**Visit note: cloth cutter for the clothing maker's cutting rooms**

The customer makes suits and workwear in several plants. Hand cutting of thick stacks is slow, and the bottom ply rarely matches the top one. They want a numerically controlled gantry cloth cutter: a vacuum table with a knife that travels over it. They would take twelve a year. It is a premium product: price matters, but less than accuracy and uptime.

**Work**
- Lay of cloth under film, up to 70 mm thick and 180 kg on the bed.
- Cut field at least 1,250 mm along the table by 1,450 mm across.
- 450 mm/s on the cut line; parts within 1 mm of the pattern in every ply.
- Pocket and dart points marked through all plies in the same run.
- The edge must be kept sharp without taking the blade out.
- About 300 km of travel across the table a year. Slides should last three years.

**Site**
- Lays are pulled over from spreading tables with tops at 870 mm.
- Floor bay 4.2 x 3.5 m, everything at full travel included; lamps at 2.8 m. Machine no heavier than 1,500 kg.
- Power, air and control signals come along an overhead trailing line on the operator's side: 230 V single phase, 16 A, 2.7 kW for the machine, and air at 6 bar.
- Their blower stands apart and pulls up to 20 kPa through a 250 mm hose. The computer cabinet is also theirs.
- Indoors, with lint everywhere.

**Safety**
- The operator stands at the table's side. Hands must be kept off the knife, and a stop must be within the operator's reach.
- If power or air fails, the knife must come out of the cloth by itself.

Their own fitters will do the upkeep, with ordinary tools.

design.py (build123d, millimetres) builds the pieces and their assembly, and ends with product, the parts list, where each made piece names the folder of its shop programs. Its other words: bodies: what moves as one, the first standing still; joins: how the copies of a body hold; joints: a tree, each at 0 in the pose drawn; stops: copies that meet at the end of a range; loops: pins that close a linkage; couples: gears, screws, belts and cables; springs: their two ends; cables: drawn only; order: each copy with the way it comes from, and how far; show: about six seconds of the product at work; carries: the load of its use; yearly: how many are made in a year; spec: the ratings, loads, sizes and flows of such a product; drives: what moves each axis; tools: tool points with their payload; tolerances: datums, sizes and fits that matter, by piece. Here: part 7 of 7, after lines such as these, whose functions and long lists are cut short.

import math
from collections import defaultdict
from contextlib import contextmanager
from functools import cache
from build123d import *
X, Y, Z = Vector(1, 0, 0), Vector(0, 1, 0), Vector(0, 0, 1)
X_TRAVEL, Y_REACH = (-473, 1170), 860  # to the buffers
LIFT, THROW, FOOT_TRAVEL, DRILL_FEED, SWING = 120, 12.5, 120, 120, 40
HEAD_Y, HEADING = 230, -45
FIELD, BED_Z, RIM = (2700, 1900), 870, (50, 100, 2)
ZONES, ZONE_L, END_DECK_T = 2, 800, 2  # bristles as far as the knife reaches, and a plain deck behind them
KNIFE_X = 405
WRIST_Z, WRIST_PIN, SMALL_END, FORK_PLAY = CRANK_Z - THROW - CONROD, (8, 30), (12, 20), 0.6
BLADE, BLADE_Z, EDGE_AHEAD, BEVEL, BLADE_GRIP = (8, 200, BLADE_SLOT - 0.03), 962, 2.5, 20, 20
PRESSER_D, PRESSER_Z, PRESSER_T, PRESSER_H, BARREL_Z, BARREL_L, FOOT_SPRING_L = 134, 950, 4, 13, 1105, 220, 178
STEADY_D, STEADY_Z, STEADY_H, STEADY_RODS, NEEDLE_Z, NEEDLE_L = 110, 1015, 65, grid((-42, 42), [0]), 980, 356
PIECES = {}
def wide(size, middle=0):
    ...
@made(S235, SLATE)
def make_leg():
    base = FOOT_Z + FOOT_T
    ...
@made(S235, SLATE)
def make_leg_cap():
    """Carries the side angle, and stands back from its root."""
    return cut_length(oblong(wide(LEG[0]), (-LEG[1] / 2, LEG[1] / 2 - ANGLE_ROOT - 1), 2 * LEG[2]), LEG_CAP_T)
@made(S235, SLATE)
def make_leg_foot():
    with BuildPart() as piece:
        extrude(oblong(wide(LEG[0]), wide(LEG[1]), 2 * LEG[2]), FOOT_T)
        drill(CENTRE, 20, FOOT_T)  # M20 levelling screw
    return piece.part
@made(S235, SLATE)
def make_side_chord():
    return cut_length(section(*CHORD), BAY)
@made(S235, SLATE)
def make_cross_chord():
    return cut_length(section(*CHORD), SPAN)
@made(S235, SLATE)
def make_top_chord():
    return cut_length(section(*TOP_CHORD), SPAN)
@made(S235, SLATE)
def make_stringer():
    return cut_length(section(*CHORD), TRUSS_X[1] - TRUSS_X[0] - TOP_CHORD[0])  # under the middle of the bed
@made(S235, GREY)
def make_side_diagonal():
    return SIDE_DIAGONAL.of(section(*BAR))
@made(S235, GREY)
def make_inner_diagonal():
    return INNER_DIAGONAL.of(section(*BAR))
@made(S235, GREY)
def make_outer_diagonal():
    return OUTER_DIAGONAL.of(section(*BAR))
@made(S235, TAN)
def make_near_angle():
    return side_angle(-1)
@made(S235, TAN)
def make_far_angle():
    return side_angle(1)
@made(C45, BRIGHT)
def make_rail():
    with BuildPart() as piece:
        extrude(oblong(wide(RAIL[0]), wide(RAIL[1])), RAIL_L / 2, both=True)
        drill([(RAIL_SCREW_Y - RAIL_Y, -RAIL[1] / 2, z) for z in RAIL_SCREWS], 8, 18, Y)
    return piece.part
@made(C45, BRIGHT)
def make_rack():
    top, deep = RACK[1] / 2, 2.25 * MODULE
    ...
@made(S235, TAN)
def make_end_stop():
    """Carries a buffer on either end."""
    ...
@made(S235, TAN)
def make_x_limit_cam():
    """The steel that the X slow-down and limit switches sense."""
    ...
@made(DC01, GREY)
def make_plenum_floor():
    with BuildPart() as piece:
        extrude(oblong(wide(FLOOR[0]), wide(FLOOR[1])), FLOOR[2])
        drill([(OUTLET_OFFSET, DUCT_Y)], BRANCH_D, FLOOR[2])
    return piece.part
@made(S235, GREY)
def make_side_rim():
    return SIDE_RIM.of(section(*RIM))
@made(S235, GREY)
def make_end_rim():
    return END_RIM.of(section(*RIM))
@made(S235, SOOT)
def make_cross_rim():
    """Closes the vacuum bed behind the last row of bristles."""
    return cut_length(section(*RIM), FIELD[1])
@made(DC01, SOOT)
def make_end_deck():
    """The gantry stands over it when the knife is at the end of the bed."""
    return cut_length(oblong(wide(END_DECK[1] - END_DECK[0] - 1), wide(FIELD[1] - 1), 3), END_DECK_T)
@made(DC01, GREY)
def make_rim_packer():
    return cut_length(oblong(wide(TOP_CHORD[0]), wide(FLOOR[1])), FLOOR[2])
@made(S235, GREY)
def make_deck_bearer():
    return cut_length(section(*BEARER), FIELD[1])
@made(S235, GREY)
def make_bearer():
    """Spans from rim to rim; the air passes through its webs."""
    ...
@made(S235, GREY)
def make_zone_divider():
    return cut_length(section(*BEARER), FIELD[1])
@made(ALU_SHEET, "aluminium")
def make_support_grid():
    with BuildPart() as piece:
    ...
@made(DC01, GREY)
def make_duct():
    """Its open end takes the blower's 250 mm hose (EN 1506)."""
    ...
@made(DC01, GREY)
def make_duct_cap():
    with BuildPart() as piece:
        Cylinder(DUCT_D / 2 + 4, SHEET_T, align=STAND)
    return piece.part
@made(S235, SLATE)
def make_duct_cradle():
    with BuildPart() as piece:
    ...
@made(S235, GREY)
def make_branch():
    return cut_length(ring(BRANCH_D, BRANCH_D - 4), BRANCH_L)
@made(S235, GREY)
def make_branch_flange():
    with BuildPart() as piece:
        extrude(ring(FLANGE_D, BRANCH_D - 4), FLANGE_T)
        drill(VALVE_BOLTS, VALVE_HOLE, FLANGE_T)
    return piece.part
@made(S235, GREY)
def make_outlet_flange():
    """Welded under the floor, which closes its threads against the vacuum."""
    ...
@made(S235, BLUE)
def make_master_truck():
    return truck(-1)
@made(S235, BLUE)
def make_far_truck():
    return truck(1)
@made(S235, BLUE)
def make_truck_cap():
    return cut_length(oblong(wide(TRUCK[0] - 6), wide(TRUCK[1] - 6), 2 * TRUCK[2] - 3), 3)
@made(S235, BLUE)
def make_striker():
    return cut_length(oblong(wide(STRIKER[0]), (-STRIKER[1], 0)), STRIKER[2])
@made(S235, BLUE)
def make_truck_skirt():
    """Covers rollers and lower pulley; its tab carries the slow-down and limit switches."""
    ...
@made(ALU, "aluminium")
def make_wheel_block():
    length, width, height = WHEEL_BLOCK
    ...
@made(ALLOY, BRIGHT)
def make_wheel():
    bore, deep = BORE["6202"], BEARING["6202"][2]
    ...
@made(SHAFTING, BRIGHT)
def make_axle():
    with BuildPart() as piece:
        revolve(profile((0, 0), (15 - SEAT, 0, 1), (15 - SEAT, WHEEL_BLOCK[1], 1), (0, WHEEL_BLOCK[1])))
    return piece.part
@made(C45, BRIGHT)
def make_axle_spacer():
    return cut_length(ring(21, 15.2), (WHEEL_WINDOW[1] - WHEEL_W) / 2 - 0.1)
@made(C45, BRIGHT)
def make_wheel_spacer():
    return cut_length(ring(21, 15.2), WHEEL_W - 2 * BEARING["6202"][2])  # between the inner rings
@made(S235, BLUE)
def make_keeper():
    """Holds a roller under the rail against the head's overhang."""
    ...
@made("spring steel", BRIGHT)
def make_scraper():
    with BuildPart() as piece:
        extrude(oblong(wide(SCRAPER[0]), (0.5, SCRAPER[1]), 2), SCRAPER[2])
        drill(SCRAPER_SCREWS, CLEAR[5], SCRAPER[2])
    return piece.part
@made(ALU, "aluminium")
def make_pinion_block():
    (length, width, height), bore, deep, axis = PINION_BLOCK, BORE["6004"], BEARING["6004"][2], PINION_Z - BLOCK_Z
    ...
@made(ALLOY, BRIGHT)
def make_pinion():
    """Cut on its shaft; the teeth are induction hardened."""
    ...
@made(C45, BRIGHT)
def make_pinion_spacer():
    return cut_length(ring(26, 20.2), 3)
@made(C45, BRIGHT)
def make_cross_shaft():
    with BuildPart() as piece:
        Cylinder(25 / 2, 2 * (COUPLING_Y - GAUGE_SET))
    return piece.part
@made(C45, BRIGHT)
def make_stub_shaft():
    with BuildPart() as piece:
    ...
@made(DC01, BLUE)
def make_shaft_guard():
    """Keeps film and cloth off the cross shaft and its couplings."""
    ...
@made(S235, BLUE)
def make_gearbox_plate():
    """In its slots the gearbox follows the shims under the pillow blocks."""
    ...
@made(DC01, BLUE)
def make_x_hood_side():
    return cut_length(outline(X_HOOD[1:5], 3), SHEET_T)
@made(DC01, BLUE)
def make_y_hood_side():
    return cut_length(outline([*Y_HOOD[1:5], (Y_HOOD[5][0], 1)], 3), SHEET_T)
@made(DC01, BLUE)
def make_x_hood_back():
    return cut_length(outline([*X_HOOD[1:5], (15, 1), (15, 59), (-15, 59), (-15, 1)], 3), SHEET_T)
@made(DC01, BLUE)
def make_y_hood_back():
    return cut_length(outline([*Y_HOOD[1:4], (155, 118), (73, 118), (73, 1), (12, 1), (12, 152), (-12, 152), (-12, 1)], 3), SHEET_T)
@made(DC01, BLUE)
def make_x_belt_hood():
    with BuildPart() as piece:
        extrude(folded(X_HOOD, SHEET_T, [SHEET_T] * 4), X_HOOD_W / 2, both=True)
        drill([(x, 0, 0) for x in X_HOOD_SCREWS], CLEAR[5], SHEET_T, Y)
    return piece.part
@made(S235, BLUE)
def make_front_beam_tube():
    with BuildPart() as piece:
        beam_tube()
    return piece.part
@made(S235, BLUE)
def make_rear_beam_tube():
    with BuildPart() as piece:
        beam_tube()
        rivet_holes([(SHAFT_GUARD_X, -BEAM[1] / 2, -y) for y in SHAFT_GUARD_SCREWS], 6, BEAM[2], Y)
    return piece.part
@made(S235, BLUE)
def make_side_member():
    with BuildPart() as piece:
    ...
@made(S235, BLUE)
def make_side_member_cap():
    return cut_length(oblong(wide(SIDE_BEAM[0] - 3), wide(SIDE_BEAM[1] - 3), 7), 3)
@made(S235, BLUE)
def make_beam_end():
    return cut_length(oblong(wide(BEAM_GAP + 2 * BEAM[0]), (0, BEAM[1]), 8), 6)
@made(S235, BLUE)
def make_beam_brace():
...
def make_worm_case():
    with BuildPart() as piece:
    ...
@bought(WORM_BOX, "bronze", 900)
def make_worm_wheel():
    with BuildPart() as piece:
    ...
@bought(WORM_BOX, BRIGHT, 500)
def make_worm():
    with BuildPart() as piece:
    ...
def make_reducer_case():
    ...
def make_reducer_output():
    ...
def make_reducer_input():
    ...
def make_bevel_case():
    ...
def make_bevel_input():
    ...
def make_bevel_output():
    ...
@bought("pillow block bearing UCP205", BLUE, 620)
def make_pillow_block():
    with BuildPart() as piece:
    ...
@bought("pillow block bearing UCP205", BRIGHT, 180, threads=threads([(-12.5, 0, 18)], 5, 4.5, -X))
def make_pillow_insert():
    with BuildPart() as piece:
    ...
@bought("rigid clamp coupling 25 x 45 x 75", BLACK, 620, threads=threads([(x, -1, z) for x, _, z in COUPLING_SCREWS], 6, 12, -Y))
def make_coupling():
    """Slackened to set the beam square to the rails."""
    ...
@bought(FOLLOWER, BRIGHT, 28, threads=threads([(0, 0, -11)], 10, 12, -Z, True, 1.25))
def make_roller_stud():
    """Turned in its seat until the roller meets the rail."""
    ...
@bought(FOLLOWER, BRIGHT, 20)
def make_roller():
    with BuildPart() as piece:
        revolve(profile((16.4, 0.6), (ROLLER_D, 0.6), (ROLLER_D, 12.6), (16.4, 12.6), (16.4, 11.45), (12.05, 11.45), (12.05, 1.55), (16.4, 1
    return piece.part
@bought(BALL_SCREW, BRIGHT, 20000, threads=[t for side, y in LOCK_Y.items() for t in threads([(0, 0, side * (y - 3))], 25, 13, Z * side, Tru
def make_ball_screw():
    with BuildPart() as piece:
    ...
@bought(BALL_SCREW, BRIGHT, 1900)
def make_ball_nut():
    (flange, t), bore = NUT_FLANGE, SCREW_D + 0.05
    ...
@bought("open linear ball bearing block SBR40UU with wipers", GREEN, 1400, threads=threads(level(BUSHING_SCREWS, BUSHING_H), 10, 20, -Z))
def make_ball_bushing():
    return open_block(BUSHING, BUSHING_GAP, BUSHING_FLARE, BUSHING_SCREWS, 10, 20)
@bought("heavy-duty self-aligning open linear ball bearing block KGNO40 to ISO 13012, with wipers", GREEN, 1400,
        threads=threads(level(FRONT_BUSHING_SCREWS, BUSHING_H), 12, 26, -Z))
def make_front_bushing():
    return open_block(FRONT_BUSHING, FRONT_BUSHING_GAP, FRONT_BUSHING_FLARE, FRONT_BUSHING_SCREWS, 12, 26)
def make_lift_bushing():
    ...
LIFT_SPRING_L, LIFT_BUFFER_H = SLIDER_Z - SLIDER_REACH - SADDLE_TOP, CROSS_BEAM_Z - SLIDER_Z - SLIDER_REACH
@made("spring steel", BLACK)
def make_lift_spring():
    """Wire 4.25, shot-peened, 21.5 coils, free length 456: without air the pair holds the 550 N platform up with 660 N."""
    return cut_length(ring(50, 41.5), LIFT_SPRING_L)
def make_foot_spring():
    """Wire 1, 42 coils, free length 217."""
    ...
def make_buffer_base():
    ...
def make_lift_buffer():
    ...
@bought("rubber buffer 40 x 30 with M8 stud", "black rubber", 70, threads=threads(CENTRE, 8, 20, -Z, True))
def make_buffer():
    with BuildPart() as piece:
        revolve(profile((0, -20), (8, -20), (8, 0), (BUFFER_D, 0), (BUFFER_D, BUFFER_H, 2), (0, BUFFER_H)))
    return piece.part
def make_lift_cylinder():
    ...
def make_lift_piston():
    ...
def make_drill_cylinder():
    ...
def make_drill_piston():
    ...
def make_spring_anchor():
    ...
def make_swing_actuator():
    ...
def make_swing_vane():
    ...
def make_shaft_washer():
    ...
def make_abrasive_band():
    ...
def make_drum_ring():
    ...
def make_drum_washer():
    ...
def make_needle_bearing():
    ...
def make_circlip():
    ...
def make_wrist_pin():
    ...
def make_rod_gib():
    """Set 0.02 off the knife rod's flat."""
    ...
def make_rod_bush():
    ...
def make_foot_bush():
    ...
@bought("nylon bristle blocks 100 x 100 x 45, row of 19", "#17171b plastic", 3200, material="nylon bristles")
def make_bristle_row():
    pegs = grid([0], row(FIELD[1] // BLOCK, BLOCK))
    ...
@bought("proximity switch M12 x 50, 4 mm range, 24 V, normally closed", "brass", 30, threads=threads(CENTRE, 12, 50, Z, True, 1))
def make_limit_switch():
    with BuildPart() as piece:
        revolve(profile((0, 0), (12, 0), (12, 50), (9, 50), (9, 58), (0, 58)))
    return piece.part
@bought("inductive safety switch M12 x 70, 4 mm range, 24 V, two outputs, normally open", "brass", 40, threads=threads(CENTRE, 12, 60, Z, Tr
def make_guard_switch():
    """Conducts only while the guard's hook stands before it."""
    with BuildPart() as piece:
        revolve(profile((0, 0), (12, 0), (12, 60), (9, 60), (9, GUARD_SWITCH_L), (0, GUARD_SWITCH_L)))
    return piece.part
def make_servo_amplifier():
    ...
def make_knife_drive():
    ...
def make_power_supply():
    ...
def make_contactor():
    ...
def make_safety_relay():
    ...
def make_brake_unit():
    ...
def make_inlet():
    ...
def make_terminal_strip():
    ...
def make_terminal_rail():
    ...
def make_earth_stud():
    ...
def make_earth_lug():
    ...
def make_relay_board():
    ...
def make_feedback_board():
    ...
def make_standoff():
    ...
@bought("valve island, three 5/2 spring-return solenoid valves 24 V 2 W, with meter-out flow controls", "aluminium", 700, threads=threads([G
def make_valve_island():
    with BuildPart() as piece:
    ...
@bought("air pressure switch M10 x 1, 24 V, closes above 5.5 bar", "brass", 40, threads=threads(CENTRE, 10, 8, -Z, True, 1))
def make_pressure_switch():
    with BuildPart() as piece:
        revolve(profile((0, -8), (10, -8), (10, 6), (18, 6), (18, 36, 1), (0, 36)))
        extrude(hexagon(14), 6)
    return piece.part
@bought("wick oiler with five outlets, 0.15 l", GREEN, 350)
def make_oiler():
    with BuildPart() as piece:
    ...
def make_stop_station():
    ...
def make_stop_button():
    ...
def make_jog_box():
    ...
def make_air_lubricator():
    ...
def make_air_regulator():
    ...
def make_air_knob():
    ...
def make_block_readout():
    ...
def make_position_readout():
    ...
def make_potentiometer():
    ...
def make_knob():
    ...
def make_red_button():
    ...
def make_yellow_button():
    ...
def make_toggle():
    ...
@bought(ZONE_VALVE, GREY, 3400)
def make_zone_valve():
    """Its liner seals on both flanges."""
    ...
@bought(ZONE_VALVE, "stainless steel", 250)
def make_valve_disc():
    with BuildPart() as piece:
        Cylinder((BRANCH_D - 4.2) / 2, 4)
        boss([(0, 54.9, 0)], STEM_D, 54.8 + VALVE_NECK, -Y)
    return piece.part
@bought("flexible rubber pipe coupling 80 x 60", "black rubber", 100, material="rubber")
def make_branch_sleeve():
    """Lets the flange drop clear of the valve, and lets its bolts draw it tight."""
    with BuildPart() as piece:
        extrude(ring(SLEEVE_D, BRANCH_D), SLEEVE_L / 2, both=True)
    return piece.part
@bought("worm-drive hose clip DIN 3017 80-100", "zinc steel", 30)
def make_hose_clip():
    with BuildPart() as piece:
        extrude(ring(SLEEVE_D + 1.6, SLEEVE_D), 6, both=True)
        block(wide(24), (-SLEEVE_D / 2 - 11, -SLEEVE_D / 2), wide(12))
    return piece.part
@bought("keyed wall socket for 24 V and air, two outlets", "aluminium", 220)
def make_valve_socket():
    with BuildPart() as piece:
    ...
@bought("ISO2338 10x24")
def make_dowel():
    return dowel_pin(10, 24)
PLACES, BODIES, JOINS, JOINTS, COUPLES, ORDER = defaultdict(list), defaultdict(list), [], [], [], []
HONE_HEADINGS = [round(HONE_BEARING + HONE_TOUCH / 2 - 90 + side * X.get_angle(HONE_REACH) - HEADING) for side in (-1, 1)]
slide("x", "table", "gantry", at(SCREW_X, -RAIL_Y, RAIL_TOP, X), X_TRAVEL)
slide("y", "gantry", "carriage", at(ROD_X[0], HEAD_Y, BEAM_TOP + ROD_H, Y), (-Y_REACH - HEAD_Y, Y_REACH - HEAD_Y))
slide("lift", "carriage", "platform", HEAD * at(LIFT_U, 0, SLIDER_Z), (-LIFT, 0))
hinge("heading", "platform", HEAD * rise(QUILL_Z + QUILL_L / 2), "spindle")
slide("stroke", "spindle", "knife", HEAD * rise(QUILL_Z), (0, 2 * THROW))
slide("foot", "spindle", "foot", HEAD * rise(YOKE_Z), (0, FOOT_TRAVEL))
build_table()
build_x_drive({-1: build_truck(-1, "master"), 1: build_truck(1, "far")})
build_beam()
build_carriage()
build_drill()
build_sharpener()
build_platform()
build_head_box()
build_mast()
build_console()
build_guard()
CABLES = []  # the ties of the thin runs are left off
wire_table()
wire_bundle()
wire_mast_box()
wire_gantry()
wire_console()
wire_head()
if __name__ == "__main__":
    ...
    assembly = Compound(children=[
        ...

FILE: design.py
        *[place * make_drill_cylinder() for place in PLACES["Drill cylinder"]],  # Drill cylinder
        *[place * make_drill_piston() for place in PLACES["Drill piston"]],  # Drill piston
        *[place * make_drill_shelf() for place in PLACES["Drill shelf"]],  # Drill shelf
        *[place * cap_screw(5, 16) for place in PLACES["Cap screw M5x16"]],  # Cap screw M5x16
        *[place * make_drill_stator() for place in PLACES["Drill stator"]],  # Drill stator
        *[place * make_drill_rotor() for place in PLACES["Drill rotor"]],  # Drill rotor
        *[place * cap_screw(4, 16) for place in PLACES["Cap screw M4x16"]],  # Cap screw M4x16
        *[place * make_drill_chuck() for place in PLACES["Drill chuck"]],  # Drill chuck
        *[place * make_drill_needle() for place in PLACES["Drill needle"]],  # Drill needle
        *[place * set_screw(4, 8) for place in PLACES["Set screw M4x8"]],  # Set screw M4x8
        *[place * make_spring_anchor() for place in PLACES["Spring anchor"]],  # Spring anchor
        *[place * make_drill_spring() for place in PLACES["Drill spring"]],  # Drill spring
        *[place * cap_screw(8, 35) for place in PLACES["Cap screw M8x35"]],  # Cap screw M8x35
        *[place * make_drill_steady() for place in PLACES["Drill steady"]],  # Drill steady
        *[place * make_steady_rod() for place in PLACES["Steady rod"]],  # Steady rod
        *[place * cap_screw(6, 30) for place in PLACES["Cap screw M6x30"]],  # Cap screw M6x30
        *[place * make_steady_bush() for place in PLACES["Steady bush"]],  # Steady bush
        *[place * make_sharpener_post() for place in PLACES["Sharpener post"]],  # Sharpener post
        *[place * make_rod_bush() for place in PLACES["Rod bush"]],  # Rod bush
        *[place * make_sharpener_shaft() for place in PLACES["Sharpener shaft"]],  # Sharpener shaft
        *[place * make_sharpener_hub() for place in PLACES["Sharpener hub"]],  # Sharpener hub
        *[place * make_sharpener_arm() for place in PLACES["Sharpener arm"]],  # Sharpener arm
        *[place * cap_screw(5, 12) for place in PLACES["Cap screw M5x12"]],  # Cap screw M5x12
        *[place * make_sharpener_stator() for place in PLACES["Sharpener stator"]],  # Sharpener stator
        *[place * make_sharpener_rotor() for place in PLACES["Sharpener rotor"]],  # Sharpener rotor
        *[place * cap_screw(4, 12) for place in PLACES["Cap screw M4x12"]],  # Cap screw M4x12
        *[place * make_sharpener_pulley() for place in PLACES["Sharpener pulley"]],  # Sharpener pulley
        *[place * make_sharpener_drum() for place in PLACES["Sharpener drum"]],  # Sharpener drum
        *[place * make_drum_spacer() for place in PLACES["Drum spacer"]],  # Drum spacer
        *[place * inner_ring("626") for place in PLACES["Inner ring 626"]],  # Inner ring 626
        *[place * outer_ring("626") for place in PLACES["Outer ring 626"]],  # Outer ring 626
        *[place * make_drum_ring() for place in PLACES["Drum ring"]],  # Drum ring
        *[place * make_abrasive_band() for place in PLACES["Abrasive band"]],  # Abrasive band
        *[place * make_drum_washer() for place in PLACES["Drum washer"]],  # Drum washer
        *[place * cap_screw(6, 90) for place in PLACES["Cap screw M6x90"]],  # Cap screw M6x90
        *[place * key(12, 12) for place in PLACES["Key 4x12"]],  # Key 4x12
        *[place * make_swing_actuator() for place in PLACES["Swing actuator"]],  # Swing actuator
        *[place * make_swing_vane() for place in PLACES["Swing vane"]],  # Swing vane
        *[place * make_shaft_washer() for place in PLACES["Shaft washer"]],  # Shaft washer
        *[place * cap_screw(5, 8) for place in PLACES["Cap screw M5x8"]],  # Cap screw M5x8
        *[place * make_sharpener_belt() for place in PLACES["Sharpener belt"]],  # Sharpener belt
        *[place * make_platform_base() for place in PLACES["Platform base"]],  # Platform base
        *[place * make_spindle_housing() for place in PLACES["Spindle housing"]],  # Spindle housing
        *[place * cap_screw(6, 25) for place in PLACES["Cap screw M6x25"]],  # Cap screw M6x25
        *[place * inner_ring("7007") for place in PLACES["Inner ring 7007"]],  # Inner ring 7007
        *[place * outer_ring("7007") for place in PLACES["Outer ring 7007"]],  # Outer ring 7007
        *[place * make_spindle() for place in PLACES["Spindle"]],  # Spindle
        *[place * key(35, 28) for place in PLACES["Key 10x28"]],  # Key 10x28
        *[place * make_spindle_gear() for place in PLACES["Spindle gear"]],  # Spindle gear
        *[place * pulley(48, 5, 35) for place in PLACES["Pulley 48T5 bore 35"]],  # Pulley 48T5 bore 35
        *[place * locknut(35) for place in PLACES["Locknut M35"]],  # Locknut M35
        *[place * make_bridge_post() for place in PLACES["Bridge post"]],  # Bridge post
        *[place * make_servo_bridge() for place in PLACES["Servo bridge"]],  # Servo bridge
        *[place * make_reducer_case() for place in PLACES["Reducer case"]],  # Reducer case
        *[place * make_reducer_output() for place in PLACES["Reducer output"]],  # Reducer output
        *[place * make_reducer_input() for place in PLACES["Reducer input"]],  # Reducer input
        *[place * make_c_stator() for place in PLACES["C stator"]],  # C stator
        *[place * make_c_rotor() for place in PLACES["C rotor"]],  # C rotor
        *[place * make_c_belt() for place in PLACES["C belt"]],  # C belt
        *[place * washer(6) for place in PLACES["Washer M6"]],  # Washer M6
        *[place * cap_screw(6, 80) for place in PLACES["Cap screw M6x80"]],  # Cap screw M6x80
        *[place * make_resolver_bridge() for place in PLACES["Resolver bridge"]],  # Resolver bridge
        *[place * make_resolver_stator() for place in PLACES["Resolver stator"]],  # Resolver stator
        *[place * make_resolver_rotor() for place in PLACES["Resolver rotor"]],  # Resolver rotor
        *[place * make_resolver_gear() for place in PLACES["Resolver gear"]],  # Resolver gear
        *[place * make_cheek() for place in PLACES["Cheek"]],  # Cheek
        *[place * dowel_pin(5, 20) for place in PLACES["Pin 5x20"]],  # Pin 5x20
        *[place * make_pillar() for place in PLACES["Pillar"]],  # Pillar
        *[place * make_swivel_fork() for place in PLACES["Swivel fork"]],  # Swivel fork
        *[place * make_knife_rod() for place in PLACES["Knife rod"]],  # Knife rod
        *[place * inner_ring("308") for place in PLACES["Inner ring 308"]],  # Inner ring 308
        *[place * outer_ring("308") for place in PLACES["Outer ring 308"]],  # Outer ring 308
        *[place * thin_nut(8) for place in PLACES["Thin nut M8"]],  # Thin nut M8
        *[place * make_swivel_retainer() for place in PLACES["Swivel retainer"]],  # Swivel retainer
        *[place * sunk_screw(3, 10) for place in PLACES["Sunk screw M3x10"]],  # Sunk screw M3x10
        *[place * make_connecting_rod() for place in PLACES["Connecting rod"]],  # Connecting rod
        *[place * inner_ring("6201") for place in PLACES["Inner ring 6201"]],  # Inner ring 6201
        *[place * outer_ring("6201") for place in PLACES["Outer ring 6201"]],  # Outer ring 6201
        *[place * make_circlip() for place in PLACES["Circlip"]],  # Circlip
        *[place * make_crank_pin() for place in PLACES["Crank pin"]],  # Crank pin
        *[place * make_needle_bearing() for place in PLACES["Needle bearing"]],  # Needle bearing
        *[place * make_wrist_pin() for place in PLACES["Wrist pin"]],  # Wrist pin
        *[place * make_rod_gib() for place in PLACES["Rod gib"]],  # Rod gib
        *[place * make_bulkhead() for place in PLACES["Bulkhead"]],  # Bulkhead
        *[place * make_crank_housing() for place in PLACES["Crank housing"]],  # Crank housing
        *[place * make_crankshaft() for place in PLACES["Crankshaft"]],  # Crankshaft
        *[place * make_crank_spacer() for place in PLACES["Crank spacer"]],  # Crank spacer
        *[place * locknut(20) for place in PLACES["Locknut M20"]],  # Locknut M20
        *[place * key(14, 16) for place in PLACES["Key 5x16"]],  # Key 5x16
        *[place * make_motor_deck() for place in PLACES["Motor deck"]],  # Motor deck
        *[place * make_knife_stator() for place in PLACES["Knife stator"]],  # Knife stator
        *[place * make_knife_rotor() for place in PLACES["Knife rotor"]],  # Knife rotor
        *[place * make_bevel_case() for place in PLACES["Bevel case"]],  # Bevel case
        *[place * make_bevel_input() for place in PLACES["Bevel input"]],  # Bevel input
        *[place * make_bevel_output() for place in PLACES["Bevel output"]],  # Bevel output
        *[place * make_bevel_shims() for place in PLACES["Bevel shims"]],  # Bevel shims
        *[place * cap_screw(8, 45) for place in PLACES["Cap screw M8x45"]],  # Cap screw M8x45
        *[place * pulley(30, 5, 14) for place in PLACES["Pulley 30T5 bore 14"]],  # Pulley 30T5 bore 14
        *[place * make_knife_belt() for place in PLACES["Knife belt"]],  # Knife belt
        *[place * make_back_plate() for place in PLACES["Back plate"]],  # Back plate
        *[place * make_lift_bushing() for place in PLACES["Lift bushing"]],  # Lift bushing
        *[place * make_lift_arm() for place in PLACES["Lift arm"]],  # Lift arm
        *[place * make_rod_sleeve() for place in PLACES["Rod sleeve"]],  # Rod sleeve
        *[place * make_yoke() for place in PLACES["Yoke"]],  # Yoke
        *[place * make_blade_guide() for place in PLACES["Blade guide"]],  # Blade guide
        *[place * inner_ring("623") for place in PLACES["Inner ring 623"]],  # Inner ring 623
        *[place * outer_ring("623") for place in PLACES["Outer ring 623"]],  # Outer ring 623
        *[place * make_roller_pin() for place in PLACES["Roller pin"]],  # Roller pin
        *[place * sunk_screw(4, 20) for place in PLACES["Sunk screw M4x20"]],  # Sunk screw M4x20
        *[place * make_foot_bush() for place in PLACES["Foot bush"]],  # Foot bush
        *[place * make_spring_barrel() for place in PLACES["Spring barrel"]],  # Spring barrel
        *[place * make_foot_rod() for place in PLACES["Foot rod"]],  # Foot rod
        *[place * make_spring_seat() for place in PLACES["Spring seat"]],  # Spring seat
        *[place * cap_screw(5, 20) for place in PLACES["Cap screw M5x20"]],  # Cap screw M5x20
        *[place * make_foot_spring() for place in PLACES["Foot spring"]],  # Foot spring
        *[place * set_screw(16, 16) for place in PLACES["Set screw M16x16"]],  # Set screw M16x16
        *[place * make_presser_foot() for place in PLACES["Presser foot"]],  # Presser foot
        *[place * sunk_screw(4, 12) for place in PLACES["Sunk screw M4x12"]],  # Sunk screw M4x12
        *[place * make_blade() for place in PLACES["Blade"]],  # Blade
        *[place * make_post_bracket() for place in PLACES["Post bracket"]],  # Post bracket
        *[place * make_buffer_base() for place in PLACES["Buffer base"]],  # Buffer base
        *[place * make_lift_buffer() for place in PLACES["Lift buffer"]],  # Lift buffer
        *[place * cap_screw(6, 70) for place in PLACES["Cap screw M6x70"]],  # Cap screw M6x70
        *[place * cap_screw(8, 120) for place in PLACES["Cap screw M8x120"]],  # Cap screw M8x120
        *[place * make_cylinder_bracket() for place in PLACES["Cylinder bracket"]],  # Cylinder bracket
        *[place * make_lift_cylinder() for place in PLACES["Lift cylinder"]],  # Lift cylinder
        *[place * make_lift_piston() for place in PLACES["Lift piston"]],  # Lift piston
        *[place * make_depth_wheel() for place in PLACES["Depth wheel"]],  # Depth wheel
        *[place * thin_nut(20) for place in PLACES["Thin nut M20x1.5"]],  # Thin nut M20x1.5
        *[place * cap_screw(12, 80) for place in PLACES["Cap screw M12x80"]],  # Cap screw M12x80
        *[place * make_box_foot() for place in PLACES["Box foot"]],  # Box foot
        *[place * make_head_box() for place in PLACES["Head box"]],  # Head box
        *[place * clinch_nut(4) for place in PLACES["Clinch nut M4"]],  # Clinch nut M4
        *[place * make_head_box_end() for place in PLACES["Head box end"]],  # Head box end
        *[place * make_head_box_front() for place in PLACES["Head box front"]],  # Head box front
        *[place * make_head_box_band() for place in PLACES["Head box band"]],  # Head box band
        *[place * make_standoff() for place in PLACES["Standoff"]],  # Standoff
        *[place * make_earth_stud() for place in PLACES["Earth stud"]],  # Earth stud
        *[place * make_earth_lug() for place in PLACES["Earth lug"]],  # Earth lug
        *[place * nut(5) for place in PLACES["Nut M5"]],  # Nut M5
        *[place * gland(25) for place in PLACES["Gland M25"]],  # Gland M25
        *[place * gland_nut(25) for place in PLACES["Gland nut M25"]],  # Gland nut M25
        *[place * gland(16) for place in PLACES["Gland M16"]],  # Gland M16
        *[place * gland_nut(16) for place in PLACES["Gland nut M16"]],  # Gland nut M16
        *[place * make_bundle_clamp() for place in PLACES["Bundle clamp"]],  # Bundle clamp
        *[place * make_servo_amplifier() for place in PLACES["Servo amplifier"]],  # Servo amplifier
        *[place * cap_screw(4, 8) for place in PLACES["Cap screw M4x8"]],  # Cap screw M4x8
        *[place * make_knife_drive() for place in PLACES["Knife drive"]],  # Knife drive
        *[place * make_relay_board() for place in PLACES["Relay board"]],  # Relay board
        *[place * make_feedback_board() for place in PLACES["Feedback board"]],  # Feedback board
        *[place * make_terminal_rail() for place in PLACES["Terminal rail"]],  # Terminal rail
        *[place * cap_screw(6, 12) for place in PLACES["Cap screw M6x12"]],  # Cap screw M6x12
        *[place * make_head_box_lid() for place in PLACES["Head box lid"]],  # Head box lid
        *[place * make_mast() for place in PLACES["Mast"]],  # Mast
        *[place * make_mast_stay() for place in PLACES["Mast stay"]],  # Mast stay
        *[place * make_stay_sleeve() for place in PLACES["Stay sleeve"]],  # Stay sleeve
        *[place * make_mast_raker() for place in PLACES["Mast raker"]],  # Mast raker
        *[place * make_mast_foot() for place in PLACES["Mast foot"]],  # Mast foot
        *[place * make_mast_head() for place in PLACES["Mast head"]],  # Mast head
        *[place * make_cable_spool() for place in PLACES["Cable spool"]],  # Cable spool
        *[place * make_spool_flange() for place in PLACES["Spool flange"]],  # Spool flange
        *[place * make_tow_arm() for place in PLACES["Tow arm"]],  # Tow arm
        *[place * make_box_rail() for place in PLACES["Box rail"]],  # Box rail
        *[place * make_cable_cleat() for place in PLACES["Cable cleat"]],  # Cable cleat
        *[place * cap_screw(6, 40) for place in PLACES["Cap screw M6x40"]],  # Cap screw M6x40
        *[place * make_mast_box() for place in PLACES["Mast box"]],  # Mast box
        *[place * make_mast_box_end() for place in PLACES["Mast box end"]],  # Mast box end
        *[place * clinch_nut(3) for place in PLACES["Clinch nut M3"]],  # Clinch nut M3
        *[place * make_inlet() for place in PLACES["Inlet"]],  # Inlet
        *[place * cap_screw(3, 8) for place in PLACES["Cap screw M3x8"]],  # Cap screw M3x8
        *[place * cap_screw(6, 8) for place in PLACES["Cap screw M6x8"]],  # Cap screw M6x8
        *[place * make_contactor() for place in PLACES["Contactor"]],  # Contactor
        *[place * make_safety_relay() for place in PLACES["Safety relay"]],  # Safety relay
        *[place * make_power_supply() for place in PLACES["Power supply"]],  # Power supply
        *[place * make_brake_unit() for place in PLACES["Brake unit"]],  # Brake unit
        *[place * make_mast_box_lid() for place in PLACES["Mast box lid"]],  # Mast box lid
        *[place * make_terminal_box() for place in PLACES["Terminal box"]],  # Terminal box
        *[place * make_terminal_box_end() for place in PLACES["Terminal box end"]],  # Terminal box end
        *[place * make_terminal_strip() for place in PLACES["Terminal strip"]],  # Terminal strip
        *[place * make_terminal_box_lid() for place in PLACES["Terminal box lid"]],  # Terminal box lid
        *[place * make_console() for place in PLACES["Console"]],  # Console
        *[place * make_console_end() for place in PLACES["Console end"]],  # Console end
        *[place * make_console_vent_end() for place in PLACES["Console vent end"]],  # Console vent end
        *[place * make_console_grille() for place in PLACES["Console grille"]],  # Console grille
        *[place * make_jog_box() for place in PLACES["Jog box"]],  # Jog box
        *[place * make_stop_station() for place in PLACES["Stop station"]],  # Stop station
        *[place * make_stop_button() for place in PLACES["Stop button"]],  # Stop button
        *[place * make_canopy_post() for place in PLACES["Canopy post"]],  # Canopy post
        *[place * make_canopy() for place in PLACES["Canopy"]],  # Canopy
        *[place * make_air_lubricator() for place in PLACES["Air lubricator"]],  # Air lubricator
        *[place * make_air_regulator() for place in PLACES["Air regulator"]],  # Air regulator
        *[place * make_air_knob() for place in PLACES["Air knob"]],  # Air knob
        *[place * make_panel() for place in PLACES["Panel"]],  # Panel
        *[place * make_block_readout() for place in PLACES["Block readout"]],  # Block readout
        *[place * make_position_readout() for place in PLACES["Position readout"]],  # Position readout
        *[place * make_potentiometer() for place in PLACES["Potentiometer"]],  # Potentiometer
        *[place * thin_nut(10) for place in PLACES["Thin nut M10x0.75"]],  # Thin nut M10x0.75
        *[place * make_knob() for place in PLACES["Knob"]],  # Knob
        *[place * make_red_button() for place in PLACES["Red button"]],  # Red button
        *[place * thin_nut(16) for place in PLACES["Thin nut M16x1"]],  # Thin nut M16x1
        *[place * make_yellow_button() for place in PLACES["Yellow button"]],  # Yellow button

        *[place * make_toggle() for place in PLACES["Toggle"]],  # Toggle
        *[place * make_front_stile() for place in PLACES["Front stile"]],  # Front stile
        *[place * make_nose_mesh() for place in PLACES["Nose mesh"]],  # Nose mesh
        *[place * make_guard_rim() for place in PLACES["Guard rim"]],  # Guard rim
        *[place * make_step_mesh() for place in PLACES["Step mesh"]],  # Step mesh
        *[place * make_side_mesh() for place in PLACES["Side mesh"]],  # Side mesh
        *[place * make_guard_stile() for place in PLACES["Guard stile"]],  # Guard stile
        *[place * make_guard_strap() for place in PLACES["Guard strap"]],  # Guard strap
        *[place * make_guard_tie_plate() for place in PLACES["Guard tie plate"]],  # Guard tie plate
        *[place * button_screw(5, 8) for place in PLACES["Button screw M5x8"]],  # Button screw M5x8
        *[place * make_guard_gusset() for place in PLACES["Guard gusset"]],  # Guard gusset
        *[place * make_guard_fender() for place in PLACES["Guard fender"]],  # Guard fender
        *[place * make_guard_upright() for place in PLACES["Guard upright"]],  # Guard upright
        *[place * make_guard_hook() for place in PLACES["Guard hook"]],  # Guard hook
        *[place * make_guard_rail() for place in PLACES["Guard rail"]],  # Guard rail
        *[place * make_guard_stub() for place in PLACES["Guard stub"]],  # Guard stub
        *[place * make_guard_brace() for place in PLACES["Guard brace"]],  # Guard brace
    ])

FOOT_ON_BED = LIFT - (PRESSER_Z - BED_Z)
product = {
    "name": "Gantry cloth cutter",
    "yearly": 12,  # an estimate: built to order

    "pieces": PIECES,
    "bodies": dict(BODIES),
    "joins": JOINS,
    "joints": JOINTS,
    "couples": COUPLES,
    "loops": [{"between": ["rod", "swivel"], "at": [KNIFE_X + x, HEAD_Y, WRIST_Z], "axis": [1, 0, 0]} for x in wide(10)],  # the wrist pin, at both ends of its needles
    "stops": [
        {"joint": "x", "at": X_TRAVEL[0], "between": ["Striker-1", "Buffer-1"]},
        {"joint": "x", "at": X_TRAVEL[1], "between": ["Striker-1", "Buffer-2"]},
        {"joint": "y", "at": -Y_REACH - HEAD_Y, "between": ["Nut housing-1", "Buffer-5"]},
        {"joint": "y", "at": Y_REACH - HEAD_Y, "between": ["Nut housing-1", "Buffer-6"]},
        {"joint": "lift", "at": 0, "between": ["Lift bushing-1", "Lift buffer-1"]},
        {"joint": "lift", "at": -LIFT, "between": ["Depth wheel-1", "Lift cylinder-1"]},
        {"joint": "foot", "at": 0, "between": ["Spring seat-1", "Foot bush-2"]},
        {"joint": "foot", "at": FOOT_TRAVEL, "between": ["Blade guide-2", "Blade guide-1"]},
        *[{"joint": "drill feed", "at": end, "between": ["Drill piston-1", "Drill cylinder-1"]} for end in (0, -DRILL_FEED)],
    ],
    "springs": [
        *[{"copy": f"Lift spring-{k + 1}", "from": ["carriage", list(p.position)], "to": ["platform", list(p.position + Z * LIFT_SPRING_L)]} for k, p in enumerate(PLACES["Lift spring"])],
        *[{"copy": f"Foot spring-{k + 1}", "from": ["foot", list(p.position)], "to": ["spindle", list(p.position + Z * FOOT_SPRING_L)]} for k, p in enumerate(PLACES["Foot spring"])],
        *[{"copy": "Drill spring-1", "from": ["drill slide", list(p.position)], "to": ["carriage", list(p.position + Z * DRILL_SPRING_L)]} for p in PLACES["Drill spring"]],
    ],
    "drives": [
        {"joint": "x", "by": ["X stator-1", "X rotor-1"], "rated": 1500, "peak": 2000, "speed": 500},  # 3.2 N m x 15 x 0.8 on a 25 mm radius
        {"joint": "y", "by": ["Y stator-1", "Y rotor-1"], "rated": 700, "peak": 1400, "speed": 500},  # 1.6 N m x 3.2 x 0.88 on a 40 mm lead
        {"joint": "lift", "by": ["Lift cylinder-1", "Lift piston-1"], "rated": 900, "peak": 990, "speed": 240},  # 1650 mm2 at 6 bar
        {"joint": "heading", "by": ["C stator-1", "C rotor-1"], "rated": 8, "peak": 16, "speed": 720},  # 0.48 N m x 20 x 0.9
        {"joint": "crank", "by": ["Knife stator-1", "Knife rotor-1"], "rated": 1.9, "peak": 4, "speed": 21000},  # 2.56 N m x 24 / 30 x 0.95
        {"joint": "drill feed", "by": ["Drill cylinder-1", "Drill piston-1"], "rated": 140, "peak": 188, "speed": 240},
        {"joint": "drill", "by": ["Drill stator-1", "Drill rotor-1"], "rated": 0.47, "peak": 1, "speed": 12000},
        {"joint": "sharpen", "by": ["Swing actuator-1", "Swing vane-1"], "rated": 0.9, "peak": 1, "speed": 90},
        {"joint": "drum", "by": ["Sharpener stator-1", "Sharpener rotor-1"], "rated": 0.06, "peak": 0.12, "speed": 36000},  # 40 W at 6000 rpm
        *[{"joint": f"zone {k + 1}", "by": [f"Zone valve-{k + 1}", f"Valve disc-{k + 1}"], "rated": 20, "peak": 25, "speed": 180} for k in range(ZONES)],
    ],
    "tools": [{"on": "Blade-1", "at": [KNIFE_X, HEAD_Y, BLADE_Z], "payload_kg": 0}],  # the bed carries the lay, the knife nothing
    "carries": [{"on": [f"Bristle row-{k + 1}" for k in range(len(PLACES["Bristle row"]))], "newtons": 2000}],  # a lay of up to 65 kg/m2
    # 230 V 16 A, earth and the control cabinet's signals: trailing cable, inlet, then fuse and two main contactors in series in the mast box.
    # Earth: a core in each power cable, and a stud of its own in the mast box, the head box and both their lids.
    # 24 V 20 A: power supply in the mast box, ahead of the contactors, with a fuse for each branch.
    # Air 6 bar: trailing hose, then regulator and lubricator on the console. Cable and hose are drawn from the tow arm on
    # 180 V: each amplifier or drive makes its own, behind the contactors; 8 A, 16 A peak, in cores of 2.5 mm2.
    # X motor (6.5 A) and Y motor (3.3 A): an amplifier each in the mast box; a motor cable, and one for tachogenerator and resolver.
    # Except in braking, the amplifiers and drives are set to 5 A for X, 2.5 A for Y, 1 A for C and 5 A for the knife.
    # Bundle over the mast: air hose, 230 V cable, 24 V control cable and feedback cable, to the head box's terminal rail.
    # C motor and tachogenerator (1 A): amplifier in the head box. Knife motor (5 A): drive in the head box. Both by a loop over the lift.
    # C resolver: feedback board. Drill motor (5 A) and sharpener motor (2.2 A), 24 V: the fused outputs of the relay board in the head box.
    # Valves and reed switches of lift, drill feed and sharpener swing, pressure switch and guard switch: 24 V, the head box's terminal rail.
    # X and Y move only with air pressure on and the drill up; the knife plunges only with the sharpener parked
    # and the near X slow-down switch off its cam, as the knife can travel past the bristles there.
    # Slow-down and limit switches of X and Y, eight in all: terminal box, and one multicore to the mast box. The near slow-downs are home.
    # A slow-down clamps its amplifier to 250 mm/s; a limit inhibits that direction, so the axis brakes ahead of the buffer and can be jogged back.
    # Panel, readouts and jog box: the console's terminal rail, and one multicore to the mast box.
    # Zone valves (24 V, 0.1 A each, and air): from the control cabinet through the socket under the bed. It opens the zone under the knife.
    # Stop: the two latching buttons and the guard switch, which conducts with the guard on, reach the safety relay on two channels each.
    # Its instant contacts feed the console's relay board, whose relays enable the amplifiers and feed the head's valves and relay coils:
    # on a stop the axes and the knife brake under power (X in 0.45 s), drill and sharpener stop and draw back, and the knife lifts.
    # After 1 s its delayed contacts drop both main contactors and the brake unit, which lays the X and Y armatures on resistors, as it does
    # when the mains or an amplifier fails. Only the yellow reset button, through the contactors' mirror contacts, arms the relay again.
    "cables": CABLES,
    "order": ORDER,
    "tolerances": {"together": [["Platform base", "Cheek"]]},  # their four dowel holes are reamed with the cheeks screwed on, and the three stay a set
    "show": [
        {"move": {"heading": HONE_HEADINGS[1]}, "seconds": 0.2},
        {"move": {"sharpen": -SWING, "drum": 1440, "crank": 360, "drill feed": BED_Z - NEEDLE_Z, "drill": 720, "zone 1": 90}, "seconds": 0.5},
        {"move": {"sharpen": 0, "drum": 2880, "crank": 720, "drill feed": 0, "drill": 1440}, "seconds": 0.5},
        {"move": {"lift": FOOT_ON_BED - LIFT, "heading": 45, "crank": 1080}, "seconds": 0.4},
        {"move": {"lift": -LIFT, "foot": FOOT_ON_BED, "crank": 1440}, "seconds": 0.2},
        {"move": {"x": 800, "crank": 3600, "zone 2": 90}, "seconds": 1.6},
        {"move": {"heading": -45, "crank": 3960}, "seconds": 0.2},
        {"move": {"y": -800, "crank": 6120}, "seconds": 1.6},
        {"move": {"heading": -180, "crank": 6480}, "seconds": 0.2},
        {"move": {"x": 0, "y": 0, "crank": 8640}, "seconds": 1.6},
        {"move": {"lift": FOOT_ON_BED - LIFT, "foot": 0}, "seconds": 0.2},
        {"move": {"lift": 0, "zone 1": 0, "zone 2": 0}, "seconds": 0.5},
    ],
    "spec": {"grams": 1330000, "volts": 230, "watts": 2700},
}
